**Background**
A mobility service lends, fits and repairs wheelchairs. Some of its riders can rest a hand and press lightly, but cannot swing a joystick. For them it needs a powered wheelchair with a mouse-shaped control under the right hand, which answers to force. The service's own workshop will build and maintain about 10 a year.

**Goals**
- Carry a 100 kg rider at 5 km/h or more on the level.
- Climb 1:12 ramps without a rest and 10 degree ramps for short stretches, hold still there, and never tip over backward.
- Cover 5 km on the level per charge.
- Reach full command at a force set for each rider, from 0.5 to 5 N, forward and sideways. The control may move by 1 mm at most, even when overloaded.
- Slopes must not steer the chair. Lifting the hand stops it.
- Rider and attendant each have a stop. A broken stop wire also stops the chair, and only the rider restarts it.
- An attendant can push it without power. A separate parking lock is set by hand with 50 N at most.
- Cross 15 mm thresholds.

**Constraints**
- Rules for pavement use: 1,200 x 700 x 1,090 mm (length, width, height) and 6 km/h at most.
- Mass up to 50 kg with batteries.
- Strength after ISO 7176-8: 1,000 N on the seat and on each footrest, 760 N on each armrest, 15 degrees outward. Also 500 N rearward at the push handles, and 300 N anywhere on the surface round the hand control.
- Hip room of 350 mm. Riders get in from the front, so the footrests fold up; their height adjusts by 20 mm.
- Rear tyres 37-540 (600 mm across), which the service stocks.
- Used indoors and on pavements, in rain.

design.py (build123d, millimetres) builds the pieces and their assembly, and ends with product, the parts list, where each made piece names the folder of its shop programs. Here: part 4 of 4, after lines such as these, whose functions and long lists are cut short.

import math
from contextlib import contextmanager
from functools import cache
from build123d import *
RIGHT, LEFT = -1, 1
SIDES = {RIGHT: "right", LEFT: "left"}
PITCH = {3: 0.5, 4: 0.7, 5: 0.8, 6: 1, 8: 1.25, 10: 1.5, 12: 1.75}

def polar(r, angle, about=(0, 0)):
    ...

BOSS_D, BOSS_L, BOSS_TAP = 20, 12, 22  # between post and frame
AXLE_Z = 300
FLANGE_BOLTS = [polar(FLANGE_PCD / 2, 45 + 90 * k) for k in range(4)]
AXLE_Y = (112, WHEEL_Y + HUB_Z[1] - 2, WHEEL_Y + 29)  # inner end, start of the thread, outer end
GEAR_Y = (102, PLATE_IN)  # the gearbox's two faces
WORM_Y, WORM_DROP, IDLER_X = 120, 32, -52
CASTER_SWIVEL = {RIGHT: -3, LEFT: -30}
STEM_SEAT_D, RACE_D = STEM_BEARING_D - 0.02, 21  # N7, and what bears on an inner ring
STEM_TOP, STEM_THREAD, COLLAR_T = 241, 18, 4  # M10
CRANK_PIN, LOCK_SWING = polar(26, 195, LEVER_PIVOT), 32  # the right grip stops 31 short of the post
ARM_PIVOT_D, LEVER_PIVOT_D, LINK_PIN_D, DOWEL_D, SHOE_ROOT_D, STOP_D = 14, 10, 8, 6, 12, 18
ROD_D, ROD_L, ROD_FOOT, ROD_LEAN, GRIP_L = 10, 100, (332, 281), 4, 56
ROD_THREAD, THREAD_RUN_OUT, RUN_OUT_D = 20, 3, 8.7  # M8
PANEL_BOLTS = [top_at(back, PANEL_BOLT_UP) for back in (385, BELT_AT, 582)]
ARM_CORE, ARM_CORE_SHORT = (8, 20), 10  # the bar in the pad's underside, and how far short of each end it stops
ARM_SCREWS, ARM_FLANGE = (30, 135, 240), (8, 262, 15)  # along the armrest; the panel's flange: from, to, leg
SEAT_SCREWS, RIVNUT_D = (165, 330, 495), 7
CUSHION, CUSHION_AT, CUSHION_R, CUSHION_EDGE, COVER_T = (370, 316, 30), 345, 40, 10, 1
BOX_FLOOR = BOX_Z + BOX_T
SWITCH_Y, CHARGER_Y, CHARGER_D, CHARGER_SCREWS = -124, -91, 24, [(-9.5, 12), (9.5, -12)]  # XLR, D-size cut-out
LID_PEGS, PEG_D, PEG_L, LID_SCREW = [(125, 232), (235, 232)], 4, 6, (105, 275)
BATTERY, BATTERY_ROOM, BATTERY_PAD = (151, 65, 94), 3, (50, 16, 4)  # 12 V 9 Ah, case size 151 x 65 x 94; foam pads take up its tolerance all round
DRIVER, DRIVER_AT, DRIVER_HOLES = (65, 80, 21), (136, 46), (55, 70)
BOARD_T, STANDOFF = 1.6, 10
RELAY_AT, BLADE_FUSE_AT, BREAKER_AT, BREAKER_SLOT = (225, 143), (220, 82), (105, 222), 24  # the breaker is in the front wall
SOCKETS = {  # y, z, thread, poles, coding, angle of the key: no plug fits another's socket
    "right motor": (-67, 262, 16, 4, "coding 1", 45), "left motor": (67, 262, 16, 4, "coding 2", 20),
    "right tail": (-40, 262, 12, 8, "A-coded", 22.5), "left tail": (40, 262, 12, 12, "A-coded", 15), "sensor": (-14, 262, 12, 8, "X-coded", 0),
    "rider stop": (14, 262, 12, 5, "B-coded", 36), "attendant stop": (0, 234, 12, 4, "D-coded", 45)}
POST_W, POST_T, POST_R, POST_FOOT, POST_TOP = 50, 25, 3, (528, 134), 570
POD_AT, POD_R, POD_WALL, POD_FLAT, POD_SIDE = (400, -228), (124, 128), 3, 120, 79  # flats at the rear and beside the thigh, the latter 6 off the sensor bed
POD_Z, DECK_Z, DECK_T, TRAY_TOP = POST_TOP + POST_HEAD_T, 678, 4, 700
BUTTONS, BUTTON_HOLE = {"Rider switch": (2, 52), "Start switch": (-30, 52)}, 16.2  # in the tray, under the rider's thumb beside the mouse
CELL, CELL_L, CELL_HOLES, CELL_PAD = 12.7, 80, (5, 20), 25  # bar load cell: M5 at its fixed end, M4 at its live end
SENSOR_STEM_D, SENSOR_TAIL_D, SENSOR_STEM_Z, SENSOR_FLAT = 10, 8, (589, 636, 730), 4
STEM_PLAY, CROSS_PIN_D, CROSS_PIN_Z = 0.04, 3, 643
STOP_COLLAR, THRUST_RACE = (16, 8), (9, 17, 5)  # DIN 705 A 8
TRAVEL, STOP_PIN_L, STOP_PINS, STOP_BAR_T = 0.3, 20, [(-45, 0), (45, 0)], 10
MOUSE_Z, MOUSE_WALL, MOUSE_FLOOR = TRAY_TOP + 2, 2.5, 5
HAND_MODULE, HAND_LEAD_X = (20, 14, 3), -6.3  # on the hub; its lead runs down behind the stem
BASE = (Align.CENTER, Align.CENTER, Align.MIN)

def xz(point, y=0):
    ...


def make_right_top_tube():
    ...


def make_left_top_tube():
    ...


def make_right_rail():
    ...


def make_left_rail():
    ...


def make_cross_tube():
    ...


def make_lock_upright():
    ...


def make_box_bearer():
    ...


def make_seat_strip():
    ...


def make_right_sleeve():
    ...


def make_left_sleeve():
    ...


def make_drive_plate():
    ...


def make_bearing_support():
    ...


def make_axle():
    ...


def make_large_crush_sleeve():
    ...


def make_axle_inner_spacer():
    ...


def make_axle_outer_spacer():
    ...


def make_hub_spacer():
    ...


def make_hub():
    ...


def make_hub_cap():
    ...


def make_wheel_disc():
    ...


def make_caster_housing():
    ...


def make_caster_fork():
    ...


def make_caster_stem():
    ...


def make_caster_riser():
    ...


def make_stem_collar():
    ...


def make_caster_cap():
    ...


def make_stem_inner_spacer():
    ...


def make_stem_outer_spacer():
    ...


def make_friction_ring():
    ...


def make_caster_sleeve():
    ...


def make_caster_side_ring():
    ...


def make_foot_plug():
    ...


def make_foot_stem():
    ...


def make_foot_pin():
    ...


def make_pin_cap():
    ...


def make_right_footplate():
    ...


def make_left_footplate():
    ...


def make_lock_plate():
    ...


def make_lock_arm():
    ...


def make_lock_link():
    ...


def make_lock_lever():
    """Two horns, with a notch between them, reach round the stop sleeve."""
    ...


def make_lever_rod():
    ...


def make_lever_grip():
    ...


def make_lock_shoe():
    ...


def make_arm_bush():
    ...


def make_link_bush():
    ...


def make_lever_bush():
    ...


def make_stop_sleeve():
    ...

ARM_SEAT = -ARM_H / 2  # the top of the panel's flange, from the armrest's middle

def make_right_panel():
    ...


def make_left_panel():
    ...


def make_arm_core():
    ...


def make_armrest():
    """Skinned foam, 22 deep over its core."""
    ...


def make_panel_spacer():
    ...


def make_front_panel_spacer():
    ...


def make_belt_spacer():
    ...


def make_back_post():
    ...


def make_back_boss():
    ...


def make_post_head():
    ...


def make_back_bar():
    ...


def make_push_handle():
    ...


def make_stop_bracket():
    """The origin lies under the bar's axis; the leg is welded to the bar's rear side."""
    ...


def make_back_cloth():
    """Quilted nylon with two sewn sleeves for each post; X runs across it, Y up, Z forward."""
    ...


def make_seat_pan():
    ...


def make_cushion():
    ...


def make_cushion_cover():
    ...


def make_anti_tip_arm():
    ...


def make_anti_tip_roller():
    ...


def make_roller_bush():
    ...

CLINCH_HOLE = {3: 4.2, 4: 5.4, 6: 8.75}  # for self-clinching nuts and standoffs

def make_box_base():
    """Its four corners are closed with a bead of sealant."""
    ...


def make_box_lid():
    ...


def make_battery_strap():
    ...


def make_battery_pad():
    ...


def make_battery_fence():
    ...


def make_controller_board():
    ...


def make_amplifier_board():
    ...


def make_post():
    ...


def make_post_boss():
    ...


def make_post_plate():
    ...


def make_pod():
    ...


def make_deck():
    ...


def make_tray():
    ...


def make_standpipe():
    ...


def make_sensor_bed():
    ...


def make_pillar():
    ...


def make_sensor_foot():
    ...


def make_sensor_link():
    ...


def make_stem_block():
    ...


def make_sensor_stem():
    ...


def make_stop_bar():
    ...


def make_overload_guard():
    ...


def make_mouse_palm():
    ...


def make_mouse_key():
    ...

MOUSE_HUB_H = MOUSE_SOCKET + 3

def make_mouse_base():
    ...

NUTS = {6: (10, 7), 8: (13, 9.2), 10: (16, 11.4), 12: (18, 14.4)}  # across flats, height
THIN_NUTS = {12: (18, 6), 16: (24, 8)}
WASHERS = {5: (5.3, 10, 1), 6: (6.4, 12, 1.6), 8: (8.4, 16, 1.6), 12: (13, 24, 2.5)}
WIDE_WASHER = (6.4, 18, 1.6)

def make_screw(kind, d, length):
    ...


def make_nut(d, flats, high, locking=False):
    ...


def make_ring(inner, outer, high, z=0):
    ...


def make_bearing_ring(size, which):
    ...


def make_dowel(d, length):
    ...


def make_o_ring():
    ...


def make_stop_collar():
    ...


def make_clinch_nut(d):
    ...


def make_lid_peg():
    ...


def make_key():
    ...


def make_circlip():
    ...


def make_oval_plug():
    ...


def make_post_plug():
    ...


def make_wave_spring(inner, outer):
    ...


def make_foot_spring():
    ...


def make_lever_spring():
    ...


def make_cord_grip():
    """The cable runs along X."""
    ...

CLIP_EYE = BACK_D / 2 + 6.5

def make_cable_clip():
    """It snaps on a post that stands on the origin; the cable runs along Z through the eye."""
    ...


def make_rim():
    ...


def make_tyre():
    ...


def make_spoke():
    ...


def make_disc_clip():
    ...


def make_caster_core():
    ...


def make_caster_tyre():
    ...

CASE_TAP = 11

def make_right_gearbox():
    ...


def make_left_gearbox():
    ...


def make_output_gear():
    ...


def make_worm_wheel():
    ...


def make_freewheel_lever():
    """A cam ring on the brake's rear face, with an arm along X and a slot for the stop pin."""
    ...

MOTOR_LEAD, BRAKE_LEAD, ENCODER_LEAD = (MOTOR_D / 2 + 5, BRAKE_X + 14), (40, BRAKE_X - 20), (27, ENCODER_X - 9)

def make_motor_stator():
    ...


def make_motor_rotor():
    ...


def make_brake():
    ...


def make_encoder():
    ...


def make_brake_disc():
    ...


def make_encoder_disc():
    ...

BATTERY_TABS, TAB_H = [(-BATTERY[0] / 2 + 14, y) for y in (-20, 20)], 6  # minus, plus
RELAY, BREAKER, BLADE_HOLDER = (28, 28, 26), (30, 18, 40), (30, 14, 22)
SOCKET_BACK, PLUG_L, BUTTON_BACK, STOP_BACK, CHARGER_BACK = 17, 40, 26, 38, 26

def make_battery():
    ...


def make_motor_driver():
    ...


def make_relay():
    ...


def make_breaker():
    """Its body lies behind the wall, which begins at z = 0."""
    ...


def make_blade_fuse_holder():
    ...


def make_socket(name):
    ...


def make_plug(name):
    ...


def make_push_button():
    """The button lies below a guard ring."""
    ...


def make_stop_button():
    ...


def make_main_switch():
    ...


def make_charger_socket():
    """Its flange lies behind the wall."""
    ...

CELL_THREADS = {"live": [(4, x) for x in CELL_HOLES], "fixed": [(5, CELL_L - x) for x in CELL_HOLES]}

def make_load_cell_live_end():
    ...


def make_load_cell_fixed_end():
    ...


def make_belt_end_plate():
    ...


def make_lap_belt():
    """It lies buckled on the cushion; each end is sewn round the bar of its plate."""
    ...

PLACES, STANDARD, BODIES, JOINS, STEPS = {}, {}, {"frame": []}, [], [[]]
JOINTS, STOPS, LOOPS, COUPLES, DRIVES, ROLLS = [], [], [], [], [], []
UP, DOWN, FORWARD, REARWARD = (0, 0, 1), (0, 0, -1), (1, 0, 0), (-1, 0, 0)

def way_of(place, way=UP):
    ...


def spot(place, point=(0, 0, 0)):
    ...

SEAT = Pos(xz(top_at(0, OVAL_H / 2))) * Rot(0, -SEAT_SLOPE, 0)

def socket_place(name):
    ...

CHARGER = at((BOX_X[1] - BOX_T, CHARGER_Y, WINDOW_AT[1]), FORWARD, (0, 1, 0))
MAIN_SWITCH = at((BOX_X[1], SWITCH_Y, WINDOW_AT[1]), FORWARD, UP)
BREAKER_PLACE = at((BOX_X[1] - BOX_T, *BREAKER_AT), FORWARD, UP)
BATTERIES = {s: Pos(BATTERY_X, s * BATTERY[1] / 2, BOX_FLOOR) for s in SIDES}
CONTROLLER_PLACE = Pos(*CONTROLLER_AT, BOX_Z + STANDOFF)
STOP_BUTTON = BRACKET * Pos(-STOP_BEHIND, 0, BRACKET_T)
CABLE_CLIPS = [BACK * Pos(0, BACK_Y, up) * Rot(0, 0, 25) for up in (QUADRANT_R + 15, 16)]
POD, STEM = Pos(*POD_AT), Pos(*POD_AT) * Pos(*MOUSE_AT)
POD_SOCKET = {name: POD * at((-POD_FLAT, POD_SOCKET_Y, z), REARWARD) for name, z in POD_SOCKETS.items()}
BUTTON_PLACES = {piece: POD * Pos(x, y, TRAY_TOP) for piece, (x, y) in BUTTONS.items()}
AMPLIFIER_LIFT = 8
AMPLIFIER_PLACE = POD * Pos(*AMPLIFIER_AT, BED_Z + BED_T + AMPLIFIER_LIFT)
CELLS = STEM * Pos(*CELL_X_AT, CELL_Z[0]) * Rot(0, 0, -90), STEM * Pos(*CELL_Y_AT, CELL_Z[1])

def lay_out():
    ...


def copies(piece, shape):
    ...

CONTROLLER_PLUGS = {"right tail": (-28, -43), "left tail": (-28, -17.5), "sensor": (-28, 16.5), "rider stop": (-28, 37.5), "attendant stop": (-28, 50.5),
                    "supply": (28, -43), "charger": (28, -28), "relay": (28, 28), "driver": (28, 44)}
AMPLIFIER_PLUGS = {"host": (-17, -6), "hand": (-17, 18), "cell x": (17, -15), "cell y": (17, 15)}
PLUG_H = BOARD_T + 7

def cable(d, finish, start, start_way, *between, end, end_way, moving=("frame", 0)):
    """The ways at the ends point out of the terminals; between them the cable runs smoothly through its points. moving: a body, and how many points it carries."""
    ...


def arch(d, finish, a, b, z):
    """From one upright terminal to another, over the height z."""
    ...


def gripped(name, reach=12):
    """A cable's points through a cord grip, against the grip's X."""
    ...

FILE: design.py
def cables():
    red, black, grey = "red rubber", "black rubber", "grey rubber"
    minus, plus = ({s: spot(BATTERIES[s], (*tab, BATTERY[2] + TAB_H)) for s in SIDES} for tab in BATTERY_TABS)
    fused_in, fused_out = (spot(BREAKER_PLACE, (up, 0, -BREAKER[2])) for up in (9, -9))
    blade_in, blade_out = ((BLADE_FUSE_AT[0] + dx, BLADE_FUSE_AT[1], BOX_FLOOR + BLADE_HOLDER[2]) for dx in (12.5, -12.5))
    relay = [(RELAY_AT[0] + dx, RELAY_AT[1] + dy, BOX_FLOOR + RELAY[2]) for dx, dy in ((9, 0), (-9, 0), (0, -9))]
    driver = [(DRIVER_AT[0] + dx, DRIVER_AT[1] + dy, BOX_FLOOR + DRIVER[2]) for dx, dy in ((24, 18), (24, -6), (0, -18), (0, 18), (-22, -20))]
    header = {name: spot(CONTROLLER_PLACE, (*p, PLUG_H)) for name, p in CONTROLLER_PLUGS.items()}
    inside = {name: spot(socket_place(name), (0, 0, -SOCKET_BACK)) for name in SOCKETS}
    plug = {name: spot(socket_place(name), (0, 0, PLUG_L)) for name in SOCKETS}
    switch, charger = [spot(MAIN_SWITCH, (x, 0, -17)) for x in (3.5, -3.5)], [spot(CHARGER, (x, y, -CHARGER_BACK)) for x, y in ((0, 5), (5, 0), (0, -5))]
    clipped = [spot(place, (-CLIP_EYE, 0, z)) for place in CABLE_CLIPS for z in (6, -6)]
    runs = [
        cable(4, red, plus[RIGHT], REARWARD, (177, -19, 278), (162, 0, 279), (177, 19, 278), end=minus[LEFT], end_way=REARWARD),
        cable(4, red, plus[LEFT], (0, 1, 0), (224, 92, 274), (262, 106, 246), end=fused_in, end_way=REARWARD),
        cable(4, red, fused_out, REARWARD, (280, 120, 218), (250, 138, 226), end=relay[0], end_way=UP),
        arch(4, red, relay[1], driver[0], 250),
        cable(4, black, minus[RIGHT], REARWARD, (180, -38, 270), (166, 20, 245), end=driver[1], end_way=UP),
        cable(4, red, fused_out, REARWARD, (274, 101, 218), (246, 90, 222), end=blade_in, end_way=UP),
        cable(2, red, blade_out, UP, (262, 96, 262), (318, 60, 284), (318, -60, 284), (300, -120, 262), end=switch[0], end_way=REARWARD),
        cable(2, red, switch[1], REARWARD, (250, -124, 226), (180, -116, 218), end=header["supply"], end_way=UP),
        cable(2, black, minus[RIGHT], UP, (204, -68, 286), (178, -104, 240), end=header["supply"], end_way=UP),
        cable(2, red, blade_out, UP, (258, 90, 258), (308, 60, 281), (308, -60, 281), (304, -88, 256), end=charger[0], end_way=REARWARD),
        cable(2, black, minus[RIGHT], UP, (222, -66, 286), (270, -86, 245), end=charger[1], end_way=REARWARD),
        cable(2, grey, charger[2], REARWARD, (250, -98, 224), (180, -101, 216), end=header["charger"], end_way=UP),
        cable(3, grey, header["relay"], UP, (176, -20, 222), (184, 70, 226), (206, 118, 228), end=relay[2], end_way=UP),
        arch(3, grey, header["driver"], driver[4], 222),
        cable(6, black, driver[2], UP, (146, 6, 240), (150, -48, 260), end=inside["right motor"], end_way=FORWARD),
        cable(6, black, driver[3], UP, (138, 68, 238), end=inside["left motor"], end_way=FORWARD),
        cable(5, black, spot(STOP_BUTTON, (0, 0, -STOP_BACK)), way_of(STOP_BUTTON, DOWN), (-88, 152, 657), *clipped, (-38, 150, 430), (-14, 116, 411), *gripped("pan"),
              (0, 24, 396), (2, 2, 350), (4, 0, 300), (10, 0, 254), end=plug["attendant stop"], end_way=REARWARD, moving=("back", 2 + len(clipped))),
        cable(3, grey, header["attendant stop"], UP, (119, -29, 214), (129, -11, 231), end=inside["attendant stop"], end_way=FORWARD),
    ]
    for k, name in enumerate(("rider stop", "sensor", "left tail", "right tail"), 1):
        x, y, z = inside[name]
        runs.append(cable(3, grey, header[name], UP, (x + 10, header[name][1], 216), (x + 20 + k, (y + header[name][1]) / 2, z - 10), end=inside[name], end_way=FORWARD))
    for s, side in SIDES.items():
        motor, brake, encoder = ((x, s * WORM_Y, AXLE_Z - WORM_DROP + r) for r, x in (MOTOR_LEAD, BRAKE_LEAD, ENCODER_LEAD))
        runs.append(cable(8, black, motor, UP, (-161, s * 98, 355), (-70, s * 67, 325), (0, s * 67, 272), end=plug[f"{side} motor"], end_way=REARWARD))
        runs.append(cable(3, black, brake, UP, (-205, s * 90, 345), (-80, s * 48, 318), (0, s * 43, 270), end=plug[f"{side} tail"], end_way=REARWARD))
        runs.append(cable(4, grey, encoder, UP, (-228, s * 84, 338), (-80, s * 40, 312), (0, s * 38, 268), end=plug[f"{side} tail"], end_way=REARWARD))
    pod_plug, pod_inside = ({name: spot(place, (0, 0, z)) for name, place in POD_SOCKET.items()} for z in (PLUG_L, -SOCKET_BACK))
    pad = {name: spot(AMPLIFIER_PLACE, (*p, PLUG_H)) for name, p in AMPLIFIER_PLUGS.items()}
    return runs + [
        cable(5, grey, pod_plug["sensor"], REARWARD, (208, -252, 630), (230, -250, 597), (272, -240, 566), (304, -214, 545), (303, -201, 524), (290, -200, 500), *gripped("side", 22),
              (262, -199, 400), (232, -178, 401), *gripped("seat", 16), (205, -67, 409), (130, -50, 355), (30, -22, 320), (12, -15, 280), end=plug["sensor"], end_way=REARWARD),
        cable(5, black, pod_plug["rider stop"], REARWARD, (217, -254, 615), (229, -257, 587), (275, -256, 575), (320, -235, 562), (405, -204, 545), (438, -203, 505), (443, -203, 462),
              *gripped("post"), (490, -185, 269), (490, -74, 260), (490, -58, 235), (490, -79, 211), (486, -135, 200), (440, -146, 168), *gripped("front", 16),
              *gripped("rear", 16), (32, -130, 168), (24, -40, 185), (8, 15, 230), end=plug["rider stop"], end_way=REARWARD),
        cable(3, grey, pod_inside["sensor"], FORWARD, (322, -236, 640), end=pad["host"], end_way=UP),
        *[cable(3, black, pod_inside["rider stop"], FORWARD, (340, -222, 634), (POD_AT[0] + x - 8, POD_AT[1] + y - 10, 646), end=spot(BUTTON_PLACES[piece], (0, 0, -BUTTON_BACK)), end_way=DOWN)
          for piece, (x, y) in BUTTONS.items()],
        cable(1.6, grey, spot(STEM, (HAND_LEAD_X, 0, MOUSE_Z + MOUSE_HUB_H)), DOWN, *[spot(STEM, (HAND_LEAD_X, 0, z)) for z in (MOUSE_Z, DECK_Z + 6)],
              (388, -240, 673), (382, -224, 664), (350, -206, 650), end=pad["hand"], end_way=UP, moving=("sideways force", 2)),
        cable(2, grey, spot(CELLS[0], (CELL_L - CELL_PAD - 2, 0, CELL / 2)), UP, (456, -266, 640), (400, -268, 640), (366, -250, 626), end=pad["cell x"], end_way=UP),
        cable(2, grey, spot(CELLS[1], (CELL_L - CELL_PAD - 2, 0, CELL / 2)), UP, (420, -222, 650), (372, -214, 634), end=pad["cell y"], end_way=UP),
    ]


# ======== Pieces ========

ALUMINIUM, SHEET, STEEL, STAINLESS, ACETAL = "aluminium 6061-T6", "aluminium 5052-H32", "mild steel S235", "stainless steel 304", "acetal (POM)"
WHITE, BLACK, BLACK_PLASTIC = "#e9ebec paint", "#17181a paint", "#1b1c1e plastic"
MADE = [  # material, finish, pieces
    (ALUMINIUM, WHITE, ["Right top tube", "Left top tube", "Right rail", "Left rail", "Cross tube", "Drive plate", "Lock upright", "Box bearer", "Large crush sleeve",
                        "Panel spacer", "Front panel spacer", "Belt spacer", "Caster fork"]),
    (ALUMINIUM, BLACK, ["Post", "Post plate", "Post boss", "Back post", "Post head", "Back bar", "Push handle", "Caster housing", "Anti-tip arm", "Pin cap"]),
    (ALUMINIUM, "#c79a98 anodised aluminium", ["Caster riser"]),
    (ALUMINIUM, "#7b7e81 anodised aluminium", ["Hub"]),
    (ALUMINIUM, "aluminium", ["Bearing support", "Axle outer spacer", "Stem outer spacer", "Caster sleeve", "Foot plug", "Arm core", "Back boss", "Stop bar",
                              "Battery fence", "Sensor bed", "Pillar", "Sensor foot", "Sensor link", "Stem block", "Overload guard"]),
    (SHEET, WHITE, ["Right panel", "Left panel", "Box base", "Box lid"]),
    (SHEET, BLACK, ["Seat pan", "Stop bracket"]),
    (SHEET, "aluminium", ["Deck", "Battery strap"]),
    ("alloy steel 42CrMo4", "zinc steel", ["Axle", "Caster stem"]),  # from quenched and tempered bar
    (STEEL, BLACK, ["Lock plate", "Lock link"]),
    (STAINLESS, BLACK, ["Lock arm", "Lock lever"]),
    ("stainless steel 1.4462", "stainless steel", ["Foot stem", "Foot pin"]),  # duplex
    (STAINLESS, "stainless steel", ["Lever rod", "Lock shoe", "Sensor stem", "Axle inner spacer", "Hub spacer", "Stem inner spacer", "Stem collar",
                                    "Caster side ring", "Roller bush", "Stop sleeve"]),
    ("brass C360", "brass", ["Arm bush", "Link bush", "Lever bush"]),
    (ACETAL, BLACK_PLASTIC, ["Hub cap", "Caster cap", "Friction ring", "Lever grip", "Anti-tip roller"]),
    (SHEET, "#e4e6e1 paint", ["Wheel disc"]),
    ("ABS", BLACK_PLASTIC, ["Tray", "Standpipe"]),
    ("PA12", BLACK_PLASTIC, ["Right footplate", "Left footplate", "Pod"]),
    ("PA12", "#f1f1f3 plastic", ["Mouse base", "Mouse palm", "Mouse key"]),
    ("rubber CR", "#2a2c2f rubber", ["Right sleeve", "Left sleeve"]),
    ("rubber", "black rubber", ["Seat strip"]),
    ("fabric", "#161718 fabric", ["Back cloth", "Cushion cover"]),
    ("foam", "grey foam", ["Cushion", "Battery pad"]),
    ("foam", "#1b1c1e rubber", ["Armrest"]),
    ("FR4", "green plastic", ["Controller board", "Amplifier board"]),
]


def thread(d, start, end, male=False, pitch=None):
    return {"male": male, "d": d, "pitch": pitch or PITCH[d], "from": list(start), "to": list(end)}


def along_z(d, start, end, male=False, pitch=None):
    return thread(d, (0, 0, start), (0, 0, end), male, pitch)


def unit(name, material, finish, grams, *threads, **more):
    return {"bought": name, "material": material, "finish": finish, "grams": grams, **({"threads": list(threads)} if threads else {}), **more}


GEARMOTOR = ("wheelchair gear motor 24 V 200 W 3000 rpm, worm and spur gearbox 57:1 with oil seals, spring brake 24 V 6.7 W 1 N m "
             "with release lever and its switch, encoder 500 counts")
LAP_BELT = "wheelchair lap belt 38 wide, adjustable, with buckle and steel end plates for M8"
CASTER_WHEEL = "polyurethane caster wheel 100 x 24 for 608 bearings"
RIM_SET = "wheelchair rim 24 inch (540) with its 28 spokes 14 G and nipples"
LOAD_CELL = "bar load cell 20 N, 80 x 12.7 x 12.7, 0.3 mm at full load, bridge 5 V"
BOUGHT = {
    **{f"{side.title()} gearbox": unit(GEARMOTOR, "aluminium", "aluminium", 780, *[thread(6, xz(p, s * GEAR_Y[1]), xz(p, s * (GEAR_Y[1] - CASE_TAP))) for p in FLANGE_BOLTS])
       for s, side in SIDES.items()},
    "Output gear": unit(GEARMOTOR, "steel", "steel", 560),
    "Worm wheel": unit(GEARMOTOR, "bronze", "bronze", 300),
    "Freewheel lever": unit(GEARMOTOR, "steel", "red paint", 40),
    "Motor stator": unit(GEARMOTOR, "steel", "black paint", 1250),
    "Motor rotor": unit(GEARMOTOR, "steel", "copper", 850),
    "Brake": unit(GEARMOTOR, "steel", "zinc steel", 450),
    "Brake disc": unit(GEARMOTOR, "bakelite", "brown plastic", 20),
    "Encoder": unit(GEARMOTOR, "PC", "black plastic", 30),
    "Encoder disc": unit(GEARMOTOR, "PC", "clear", 2),
    "Rim": unit(RIM_SET, "aluminium", "polished aluminium", 480),
    "Tyre": unit("puncture-proof wheelchair tyre 24 x 1 3/8 (37-540)", "rubber", "#717c86 rubber", 780),
    "Spoke": unit(RIM_SET, "stainless steel", "stainless steel", 7, flexible=True),
    "Disc clip": unit("spoke guard clip", "PA6", "white plastic", 2),
    "Caster core": unit(CASTER_WHEEL, "PA6", "#4b5058 plastic", 35),
    "Caster tyre": unit(CASTER_WHEEL, "TPU", "#8a8c4a rubber", 110),
    "Key": unit("parallel key DIN 6885 A 5 x 5 x 40", "steel", "steel", 8),
    "Circlip": unit("internal circlip DIN 472 40 x 1.75", "spring steel", "blackened steel", 5, flexible=True),
    "Rivet nut": unit("knurled rivet nut M5, flush", "steel", "zinc steel", 2, along_z(5, 0, -12)),
    "Oval plug": unit("ribbed tube plug, flat oval 50 x 26", "HDPE", "black plastic", 4),
    "Post plug": unit("ribbed tube plug 50 x 25", "HDPE", "black plastic", 4),
    "Cord grip": unit("self-adhesive cord grip for 5 mm cable", "PA6", "black plastic", 1),
    "Cable clip": unit("snap-on cable clip for 22 mm tube", "PA6", "black plastic", 1, flexible=True),
    "Stop collar": unit("shaft collar DIN 705 A 8", "steel", "zinc steel", 9, thread(4, *[(d / 2, 0, STOP_COLLAR[1] / 2) for d in (SENSOR_TAIL_D, STOP_COLLAR[0])])),
    "Thrust race": unit("thrust ball bearing with flat races 9 x 17 x 5", "stainless steel", "stainless steel", 4),
    "Wave spring": unit("wave spring 16.5 x 28 x 0.25, three waves, 1.8 high, 42 N at 1", "stainless spring steel", "stainless steel", 0.8, flexible=True),
    "Damper spring": unit("wave spring 22 x 30 x 0.3, four waves, 1.2 high, 60 N at 0.7", "stainless spring steel", "stainless steel", 0.8, flexible=True),
    "Wave washer M10": unit("curved spring washer DIN 137 A 10, 10.5 x 18 x 0.8, 1.6 high", "stainless spring steel", "stainless steel", 1, flexible=True),
    "Wide washer M6": unit("washer ISO 7093 M6", "stainless steel", "stainless steel", 3),
    "Lid peg": unit(f"self-clinching pilot pin {PEG_D} x {PEG_L}", "stainless steel", "stainless steel", 0.6),
    "Board spacer": unit("nylon spacer 3.2 x 6 x 8", "PA6", "white plastic", 0.2),
    "Lap belt": unit(LAP_BELT, "fabric", "black fabric", 110),
    "Belt end plate": unit(LAP_BELT, "steel", "blackened steel", 35),
    "Battery": unit("sealed lead-acid battery 12 V 9 Ah", "ABS", "dark grey plastic", 2600),
    "Motor driver": unit("dual H-bridge motor driver 24 V 2 x 25 A with current limit and heat sink", "aluminium", "black paint", 95),
    "Relay": unit("power relay 24 V 70 A with mounting tab", "PA6", "black plastic", 40),
    "Breaker": unit("sealed push-pull circuit breaker 30 A 28 V, bush M12", "PA6", "black plastic", 45, along_z(12, 0, 11, True, 1)),
    "Blade fuse holder": unit("bolt-down fuse holder with blade fuse 5 A", "PA6", "black plastic", 15),
    "Charger socket": unit("XLR charger socket, 3 pins, 16 A", "zinc", "nickel", 25, *[thread(3, (x, y, 0), (x, y, -4)) for x, y in CHARGER_SCREWS]),
    **{f"{name.capitalize()} socket": unit(f"sealed panel socket M{d}, {coding}, {poles} poles {16 if d > 12 else 1.5} A", "brass", "nickel", d,
                                           along_z(d, 0, -13, True, 1), along_z(d, 2, 10, True, 1)) for name, (_, _, d, poles, coding, _) in SOCKETS.items()},
    **{f"{name.capitalize()} plug": unit(f"sealed cable plug M{d}, {coding}, {poles} poles {16 if d > 12 else 1.5} A", "brass", "nickel", 2 * d, along_z(d, 3, 10, False, 1))
       for name, (_, _, d, poles, coding, _) in SOCKETS.items()},
    "Stop button": unit("sealed emergency stop button 22 mm, latching, normally closed, 24 V 6 A", "PA6", "red plastic", 45, along_z(22, 0, -14, True, 1.5)),
    "Stop button nut": unit("ring nut M22 x 1.5", "PA6", "black plastic", 4, along_z(22, 0, 6, False, 1.5)),
    "Rider switch": unit("sealed light-touch push button 16 mm with guard ring, normally closed, 24 V 2 A", "PA6", "red plastic", 10, along_z(16, 0, -16, True, 1)),
    "Start switch": unit("sealed light-touch push button 16 mm with lit guard ring 5 V, normally open, 24 V 2 A", "PA6", "green plastic", 10, along_z(16, 0, -16, True, 1)),
    "Hand module": unit("potted capacitive proximity sensor 5 V, 20 x 14 x 3, without time-out", "PC", "black plastic", 2),
    **{f"Load cell {end} end": unit(LOAD_CELL, "aluminium", "aluminium", 14, *[thread(d, (x, -CELL / 2, 0), (x, CELL / 2, 0)) for d, x in holes]) for end, holes in CELL_THREADS.items()},
}
THREADS = {  # cut in made pieces
    "Post boss": [along_z(8, POST_T + BOSS_L, POST_T + BOSS_L - BOSS_TAP)],
    "Arm core": [thread(5, (along, 0, ARM_SEAT), (along, 0, ARM_SEAT + ARM_CORE[0])) for along in ARM_SCREWS],
    "Lever rod": [along_z(8, ROD_L + THREAD_RUN_OUT, ROD_L + ROD_THREAD, True)],
    "Lever grip": [along_z(8, THREAD_RUN_OUT, ROD_THREAD + 2)],
    "Axle": [along_z(12, AXLE_Y[1], AXLE_Y[2], True)],
    "Caster stem": [along_z(10, STEM_TOP - STEM_THREAD, STEM_TOP, True)],
}


def pieces():
    made = {name: {"folder": name.lower().replace(" ", "_").replace("-", "_"), "material": material, "finish": finish} for material, finish, names in MADE for name in names}
    for name, threads in THREADS.items():
        made[name]["threads"] = threads
    return made | BOUGHT | STANDARD


if __name__ == "__main__":
    lay_out()
    assembly = Compound(children=[
        *copies("Right top tube", make_right_top_tube()),  # Right top tube
        *copies("Right rail", make_right_rail()),  # Right rail
        *copies("Lock upright", make_lock_upright()),  # Lock upright
        *copies("Large crush sleeve", make_large_crush_sleeve()),  # Large crush sleeve
        *copies("Cross tube", make_cross_tube()),  # Cross tube
        *copies("Left top tube", make_left_top_tube()),  # Left top tube
        *copies("Left rail", make_left_rail()),  # Left rail
        *copies("Box bearer", make_box_bearer()),  # Box bearer
        *copies("Rivet nut", make_ring(5, RIVNUT_D, 12, -12)),  # Rivet nut
        *copies("Oval plug", make_oval_plug()),  # Oval plug
        *copies("Right sleeve", make_right_sleeve()),  # Right sleeve
        *copies("Foot plug", make_foot_plug()),  # Foot plug
        *copies("Left sleeve", make_left_sleeve()),  # Left sleeve
        *copies("Cord grip", make_cord_grip()),  # Cord grip
        *copies("Seat strip", make_seat_strip()),  # Seat strip
        *copies("Bearing support", make_bearing_support()),  # Bearing support
        *copies("Axle outer spacer", make_axle_outer_spacer()),  # Axle outer spacer
        *copies("Axle inner spacer", make_axle_inner_spacer()),  # Axle inner spacer
        *copies("Circlip", make_circlip()),  # Circlip
        *copies("Axle", make_axle()),  # Axle
        *copies("Hub spacer", make_hub_spacer()),  # Hub spacer
        *copies("Key", make_key()),  # Key
        *copies("Drive plate", make_drive_plate()),  # Drive plate
        *copies("Right gearbox", make_right_gearbox()),  # Right gearbox
        *copies("Motor stator", make_motor_stator()),  # Motor stator
        *copies("Brake", make_brake()),  # Brake
        *copies("Encoder", make_encoder()),  # Encoder
        *copies("Output gear", make_output_gear()),  # Output gear
        *copies("Worm wheel", make_worm_wheel()),  # Worm wheel
        *copies("Motor rotor", make_motor_rotor()),  # Motor rotor
        *copies("Brake disc", make_brake_disc()),  # Brake disc
        *copies("Encoder disc", make_encoder_disc()),  # Encoder disc
        *copies("Freewheel lever", make_freewheel_lever()),  # Freewheel lever
        *copies("Left gearbox", make_left_gearbox()),  # Left gearbox
        *copies("Anti-tip arm", make_anti_tip_arm()),  # Anti-tip arm
        *copies("Anti-tip roller", make_anti_tip_roller()),  # Anti-tip roller
        *copies("Roller bush", make_roller_bush()),  # Roller bush
        *copies("Lock plate", make_lock_plate()),  # Lock plate
        *copies("Arm bush", make_arm_bush()),  # Arm bush
        *copies("Lever bush", make_lever_bush()),  # Lever bush
        *copies("Lock arm", make_lock_arm()),  # Lock arm
        *copies("Lock shoe", make_lock_shoe()),  # Lock shoe
        *copies("Link bush", make_link_bush()),  # Link bush
        *copies("Lock link", make_lock_link()),  # Lock link
        *copies("Stop sleeve", make_stop_sleeve()),  # Stop sleeve
        *copies("Lock lever", make_lock_lever()),  # Lock lever
        *copies("Lever rod", make_lever_rod()),  # Lever rod
        *copies("Lever grip", make_lever_grip()),  # Lever grip
        *copies("Wide washer M6", make_ring(*WIDE_WASHER)),  # Wide washer M6
        *copies("Box base", make_box_base()),  # Box base
        *copies("Controller board", make_controller_board()),  # Controller board
        *copies("Motor driver", make_motor_driver()),  # Motor driver
        *copies("Relay", make_relay()),  # Relay
        *copies("Breaker", make_breaker()),  # Breaker
        *copies("Blade fuse holder", make_blade_fuse_holder()),  # Blade fuse holder
        *copies("Battery fence", make_battery_fence()),  # Battery fence
        *copies("Right motor socket", make_socket("right motor")),  # Right motor socket
        *copies("Left motor socket", make_socket("left motor")),  # Left motor socket
        *copies("Right tail socket", make_socket("right tail")),  # Right tail socket
        *copies("Left tail socket", make_socket("left tail")),  # Left tail socket
        *copies("Sensor socket", make_socket("sensor")),  # Sensor socket
        *copies("Rider stop socket", make_socket("rider stop")),  # Rider stop socket
        *copies("Attendant stop socket", make_socket("attendant stop")),  # Attendant stop socket
        *copies("Charger socket", make_charger_socket()),  # Charger socket
        *copies("Battery", make_battery()),  # Battery
        *copies("Battery strap", make_battery_strap()),  # Battery strap
        *copies("Battery pad", make_battery_pad()),  # Battery pad
        *copies("Box lid", make_box_lid()),  # Box lid
        *copies("Right motor plug", make_plug("right motor")),  # Right motor plug
        *copies("Left motor plug", make_plug("left motor")),  # Left motor plug
        *copies("Right tail plug", make_plug("right tail")),  # Right tail plug
        *copies("Left tail plug", make_plug("left tail")),  # Left tail plug
        *copies("Sensor plug", make_plug("sensor")),  # Sensor plug
        *copies("Rider stop plug", make_plug("rider stop")),  # Rider stop plug
        *copies("Attendant stop plug", make_plug("attendant stop")),  # Attendant stop plug
        *copies("Panel spacer", make_panel_spacer()),  # Panel spacer
        *copies("Front panel spacer", make_front_panel_spacer()),  # Front panel spacer
        *copies("Belt spacer", make_belt_spacer()),  # Belt spacer
        *copies("Right panel", make_right_panel()),  # Right panel
        *copies("Left panel", make_left_panel()),  # Left panel
        *copies("Seat pan", make_seat_pan()),  # Seat pan
        *copies("Stop button", make_stop_button()),  # Stop button
        *copies("Stop button nut", make_ring(22, 30, 6)),  # Stop button nut
        *copies("Cushion", make_cushion()),  # Cushion
        *copies("Cushion cover", make_cushion_cover()),  # Cushion cover
        *copies("Lap belt", make_lap_belt()),  # Lap belt
        *copies("Belt end plate", make_belt_end_plate()),  # Belt end plate
        *copies("Back post", make_back_post()),  # Back post
        *copies("Back cloth", make_back_cloth()),  # Back cloth
        *copies("Back boss", make_back_boss()),  # Back boss
        *copies("Cable clip", make_cable_clip()),  # Cable clip
        *copies("Stop bracket", make_stop_bracket()),  # Stop bracket
        *copies("Back bar", make_back_bar()),  # Back bar
        *copies("Post head", make_post_head()),  # Post head
        *copies("Push handle", make_push_handle()),  # Push handle
        *copies("Arm core", make_arm_core()),  # Arm core
        *copies("Armrest", make_armrest()),  # Armrest
        *copies("Caster housing", make_caster_housing()),  # Caster housing
        *copies("Stem outer spacer", make_stem_outer_spacer()),  # Stem outer spacer
        *copies("Stem inner spacer", make_stem_inner_spacer()),  # Stem inner spacer
        *copies("Friction ring", make_friction_ring()),  # Friction ring
        *copies("Caster fork", make_caster_fork()),  # Caster fork
        *copies("Caster stem", make_caster_stem()),  # Caster stem
        *copies("Caster riser", make_caster_riser()),  # Caster riser
        *copies("Caster core", make_caster_core()),  # Caster core
        *copies("Caster tyre", make_caster_tyre()),  # Caster tyre
        *copies("Caster sleeve", make_caster_sleeve()),  # Caster sleeve
        *copies("Caster side ring", make_caster_side_ring()),  # Caster side ring
        *copies("Damper spring", make_wave_spring(RACE_D + 1, 30)),  # Damper spring
        *copies("Wave spring", make_foot_spring()),  # Wave spring
        *copies("Stem collar", make_stem_collar()),  # Stem collar
        *copies("Caster cap", make_caster_cap()),  # Caster cap
        *copies("Foot stem", make_foot_stem()),  # Foot stem
        *copies("Foot pin", make_foot_pin()),  # Foot pin
        *copies("Right footplate", make_right_footplate()),  # Right footplate
        *copies("Pin cap", make_pin_cap()),  # Pin cap
        *copies("Hub", make_hub()),  # Hub
        *copies("Rim", make_rim()),  # Rim
        *copies("Spoke", make_spoke()),  # Spoke
        *copies("Tyre", make_tyre()),  # Tyre
        *copies("Disc clip", make_disc_clip()),  # Disc clip
        *copies("Wheel disc", make_wheel_disc()),  # Wheel disc
        *copies("Hub cap", make_hub_cap()),  # Hub cap
        *copies("Left footplate", make_left_footplate()),  # Left footplate
        *copies("Sensor bed", make_sensor_bed()),  # Sensor bed
        *copies("Overload guard", make_overload_guard()),  # Overload guard
        *copies("Sensor foot", make_sensor_foot()),  # Sensor foot
        *copies("Load cell fixed end", make_load_cell_fixed_end()),  # Load cell fixed end
        *copies("Load cell live end", make_load_cell_live_end()),  # Load cell live end
        *copies("Sensor link", make_sensor_link()),  # Sensor link
        *copies("Stem block", make_stem_block()),  # Stem block
        *copies("Sensor stem", make_sensor_stem()),  # Sensor stem
        *copies("Stop collar", make_stop_collar()),  # Stop collar
        *copies("Thrust race", make_ring(*THRUST_RACE)),  # Thrust race
        *copies("Stop bar", make_stop_bar()),  # Stop bar
        *copies("Pillar", make_pillar()),  # Pillar
        *copies("Board spacer", make_ring(3.2, 6, AMPLIFIER_LIFT)),  # Board spacer
        *copies("Amplifier board", make_amplifier_board()),  # Amplifier board
        *copies("Deck", make_deck()),  # Deck
        *copies("Tray", make_tray()),  # Tray
        *copies("Pod", make_pod()),  # Pod
        *copies("Standpipe", make_standpipe()),  # Standpipe
        *copies("Rider switch", make_push_button()),  # Rider switch
        *copies("Start switch", make_push_button()),  # Start switch
        *copies("Hand module", Box(*HAND_MODULE, align=BASE)),  # Hand module
        *copies("Post", make_post()),  # Post
        *copies("Post plate", make_post_plate()),  # Post plate
        *copies("Post boss", make_post_boss()),  # Post boss
        *copies("Post plug", make_post_plug()),  # Post plug
        *copies("Mouse base", make_mouse_base()),  # Mouse base
        *copies("Mouse palm", make_mouse_palm()),  # Mouse palm
        *copies("Mouse key", make_mouse_key()),  # Mouse key
        *copies("Bearing 6202 inner ring", make_bearing_ring(6202, "inner")),  # Bearing 6202 inner ring
        *copies("Bearing 6202 outer ring", make_bearing_ring(6202, "outer")),  # Bearing 6202 outer ring
        *copies("Bearing 608 inner ring", make_bearing_ring(608, "inner")),  # Bearing 608 inner ring
        *copies("Bearing 608 outer ring", make_bearing_ring(608, "outer")),  # Bearing 608 outer ring
        *copies("Bearing 6203 inner ring", make_bearing_ring(6203, "inner")),  # Bearing 6203 inner ring
        *copies("Bearing 6203 outer ring", make_bearing_ring(6203, "outer")),  # Bearing 6203 outer ring
        *copies("Button screw M3x16", make_screw("Button", 3, 16)),  # Button screw M3x16
        *copies("Button screw M3x6", make_screw("Button", 3, 6)),  # Button screw M3x6
        *copies("Button screw M4x12", make_screw("Button", 4, 12)),  # Button screw M4x12
        *copies("Button screw M4x8", make_screw("Button", 4, 8)),  # Button screw M4x8
        *copies("Button screw M5x12", make_screw("Button", 5, 12)),  # Button screw M5x12
        *copies("Button screw M5x16", make_screw("Button", 5, 16)),  # Button screw M5x16
        *copies("Button screw M5x16 black", make_screw("Button", 5, 16)),  # Button screw M5x16 black
        *copies("Button screw M6x12", make_screw("Button", 6, 12)),  # Button screw M6x12
        *copies("Button screw M6x35 black", make_screw("Button", 6, 35)),  # Button screw M6x35 black
        *copies("Button screw M6x40", make_screw("Button", 6, 40)),  # Button screw M6x40
        *copies("Button screw M6x45", make_screw("Button", 6, 45)),  # Button screw M6x45
        *copies("Button screw M6x45 black", make_screw("Button", 6, 45)),  # Button screw M6x45 black
        *copies("Button screw M6x50", make_screw("Button", 6, 50)),  # Button screw M6x50
        *copies("Button screw M6x55", make_screw("Button", 6, 55)),  # Button screw M6x55
        *copies("Button screw M8x40", make_screw("Button", 8, 40)),  # Button screw M8x40
        *copies("Button screw M8x45", make_screw("Button", 8, 45)),  # Button screw M8x45
        *copies("Button screw M8x50", make_screw("Button", 8, 50)),  # Button screw M8x50
        *copies("Button screw M8x55", make_screw("Button", 8, 55)),  # Button screw M8x55
        *copies("Cap screw M4x25", make_screw("Cap", 4, 25)),  # Cap screw M4x25
        *copies("Cap screw M4x40", make_screw("Cap", 4, 40)),  # Cap screw M4x40
        *copies("Cap screw M5x16 black", make_screw("Cap", 5, 16)),  # Cap screw M5x16 black
        *copies("Cap screw M5x25", make_screw("Cap", 5, 25)),  # Cap screw M5x25
        *copies("Cap screw M5x35", make_screw("Cap", 5, 35)),  # Cap screw M5x35
        *copies("Cap screw M6x20 black", make_screw("Cap", 6, 20)),  # Cap screw M6x20 black
        *copies("Cap screw M6x25", make_screw("Cap", 6, 25)),  # Cap screw M6x25
        *copies("Cap screw M8x45", make_screw("Cap", 8, 45)),  # Cap screw M8x45
        *copies("Cap screw M8x55", make_screw("Cap", 8, 55)),  # Cap screw M8x55
        *copies("Clinch nut M4", make_clinch_nut(4)),  # Clinch nut M4
        *copies("Clinch nut M6", make_clinch_nut(6)),  # Clinch nut M6
        *copies("Crank dowel", make_dowel(DOWEL_D, 10)),  # Crank dowel
        *copies("Cross pin", make_dowel(CROSS_PIN_D, 24)),  # Cross pin
        *copies("Stop pin", make_dowel(SENSOR_TAIL_D, STOP_PIN_L)),  # Stop pin
        *copies("Insert M4", make_ring(4, 5, 8, -8)),  # Insert M4
        *copies("Lock nut M10", make_nut(10, *NUTS[10], locking=True)),  # Lock nut M10
        *copies("Lock nut M12", make_nut(12, *NUTS[12], locking=True)),  # Lock nut M12
        *copies("Lock nut M6", make_nut(6, *NUTS[6], locking=True)),  # Lock nut M6
        *copies("Lock nut M8", make_nut(8, *NUTS[8], locking=True)),  # Lock nut M8
        *copies("Main switch", make_main_switch()),  # Main switch
        *copies("O-ring", make_o_ring()),  # O-ring
        *copies("Set screw M4x10", make_screw("Set", 4, 10)),  # Set screw M4x10
        *copies("Set screw M4x4", make_screw("Set", 4, 4)),  # Set screw M4x4
        *copies("Set screw M5x8", make_screw("Set", 5, 8)),  # Set screw M5x8
        *copies("Standoff", make_ring(3, CLINCH_HOLE[3], STANDOFF)),  # Standoff
        *copies("Lid peg", make_lid_peg()),  # Lid peg
        *copies("Tapping screw 2.9x9.5", make_screw("Tapping", 2.9, 9.5)),  # Tapping screw 2.9x9.5
        *copies("Tapping screw 3.5x9.5", make_screw("Tapping", 3.5, 9.5)),  # Tapping screw 3.5x9.5
        *copies("Thin nut M12x1", make_nut(12, *THIN_NUTS[12])),  # Thin nut M12x1
        *copies("Thin nut M16x1", make_nut(16, *THIN_NUTS[16])),  # Thin nut M16x1
        *copies("Washer M12", make_ring(*WASHERS[12])),  # Washer M12
        *copies("Washer M5", make_ring(*WASHERS[5])),  # Washer M5
        *copies("Washer M6", make_ring(*WASHERS[6])),  # Washer M6
        *copies("Washer M8", make_ring(*WASHERS[8])),  # Washer M8
        *copies("Wave washer M10", make_lever_spring()),  # Wave washer M10
    ])

    product = {
        "name": "Powered wheelchair with a mouse-shaped force input",
        "yearly": 10,
        "pieces": pieces(),
        "bodies": BODIES,
        "joins": JOINS,
        "joints": JOINTS,
        "stops": STOPS,
        "loops": LOOPS,
        "couples": COUPLES,
        "drives": DRIVES,
        "rolls": {"along": [1, 0, 0], "wheels": ROLLS},
        "tools": [{"on": "Seat pan-1", "at": spot(SEAT, (-CUSHION_AT - 40, 0, CUSHION[2])), "payload_kg": 100}],
        "carries": [{"on": ["Seat pan-1"], "newtons": 1000}],
        "seat": "Seat pan-1",
        "cables": cables(),
        "order": STEPS[0],
        "show": [
            {"move": {"right footplate": 80, "left footplate": 80, "back": 15}, "seconds": 0.8},
            {"move": {"right footplate": 0, "left footplate": 0, "back": 0}, "seconds": 0.8},
            {"move": {"forward force": TRAVEL / 2, "roll": 150, "right swivel": -180 - CASTER_SWIVEL[RIGHT], "left swivel": -180 - CASTER_SWIVEL[LEFT]}, "seconds": 0.8},
            {"move": {"roll": 1200}, "seconds": 2.6},
            {"move": {"forward force": 0}, "seconds": 0.3},
            {"move": {"right lock lever": LOCK_SWING, "left lock lever": LOCK_SWING}, "seconds": 0.7},
        ],
        "spec": {
            "size": [960, 670, 790], "grams": 40000, "volts": 24, "watts": 400,
            "loads": [
                {"on": "Right footplate-1", "newtons": 1000, "way": DOWN},  # ISO 7176-8, for a rider of 100 kg
                {"on": "Arm core-1", "newtons": 760, "way": (0, *polar(1, 255))},  # likewise, 15 degrees outward
                {"on": "Tray-1", "newtons": 300, "way": DOWN},
                {"joint": "right lock lever", "newtons": 150},
                {"joint": "right wheel", "newton_metres": 57},
            ],
            "work": [{"drive": "right lock lever", "by": "hand", "out": "right lock arm", "travel": 8, "newtons": 20000}],
        },
    }
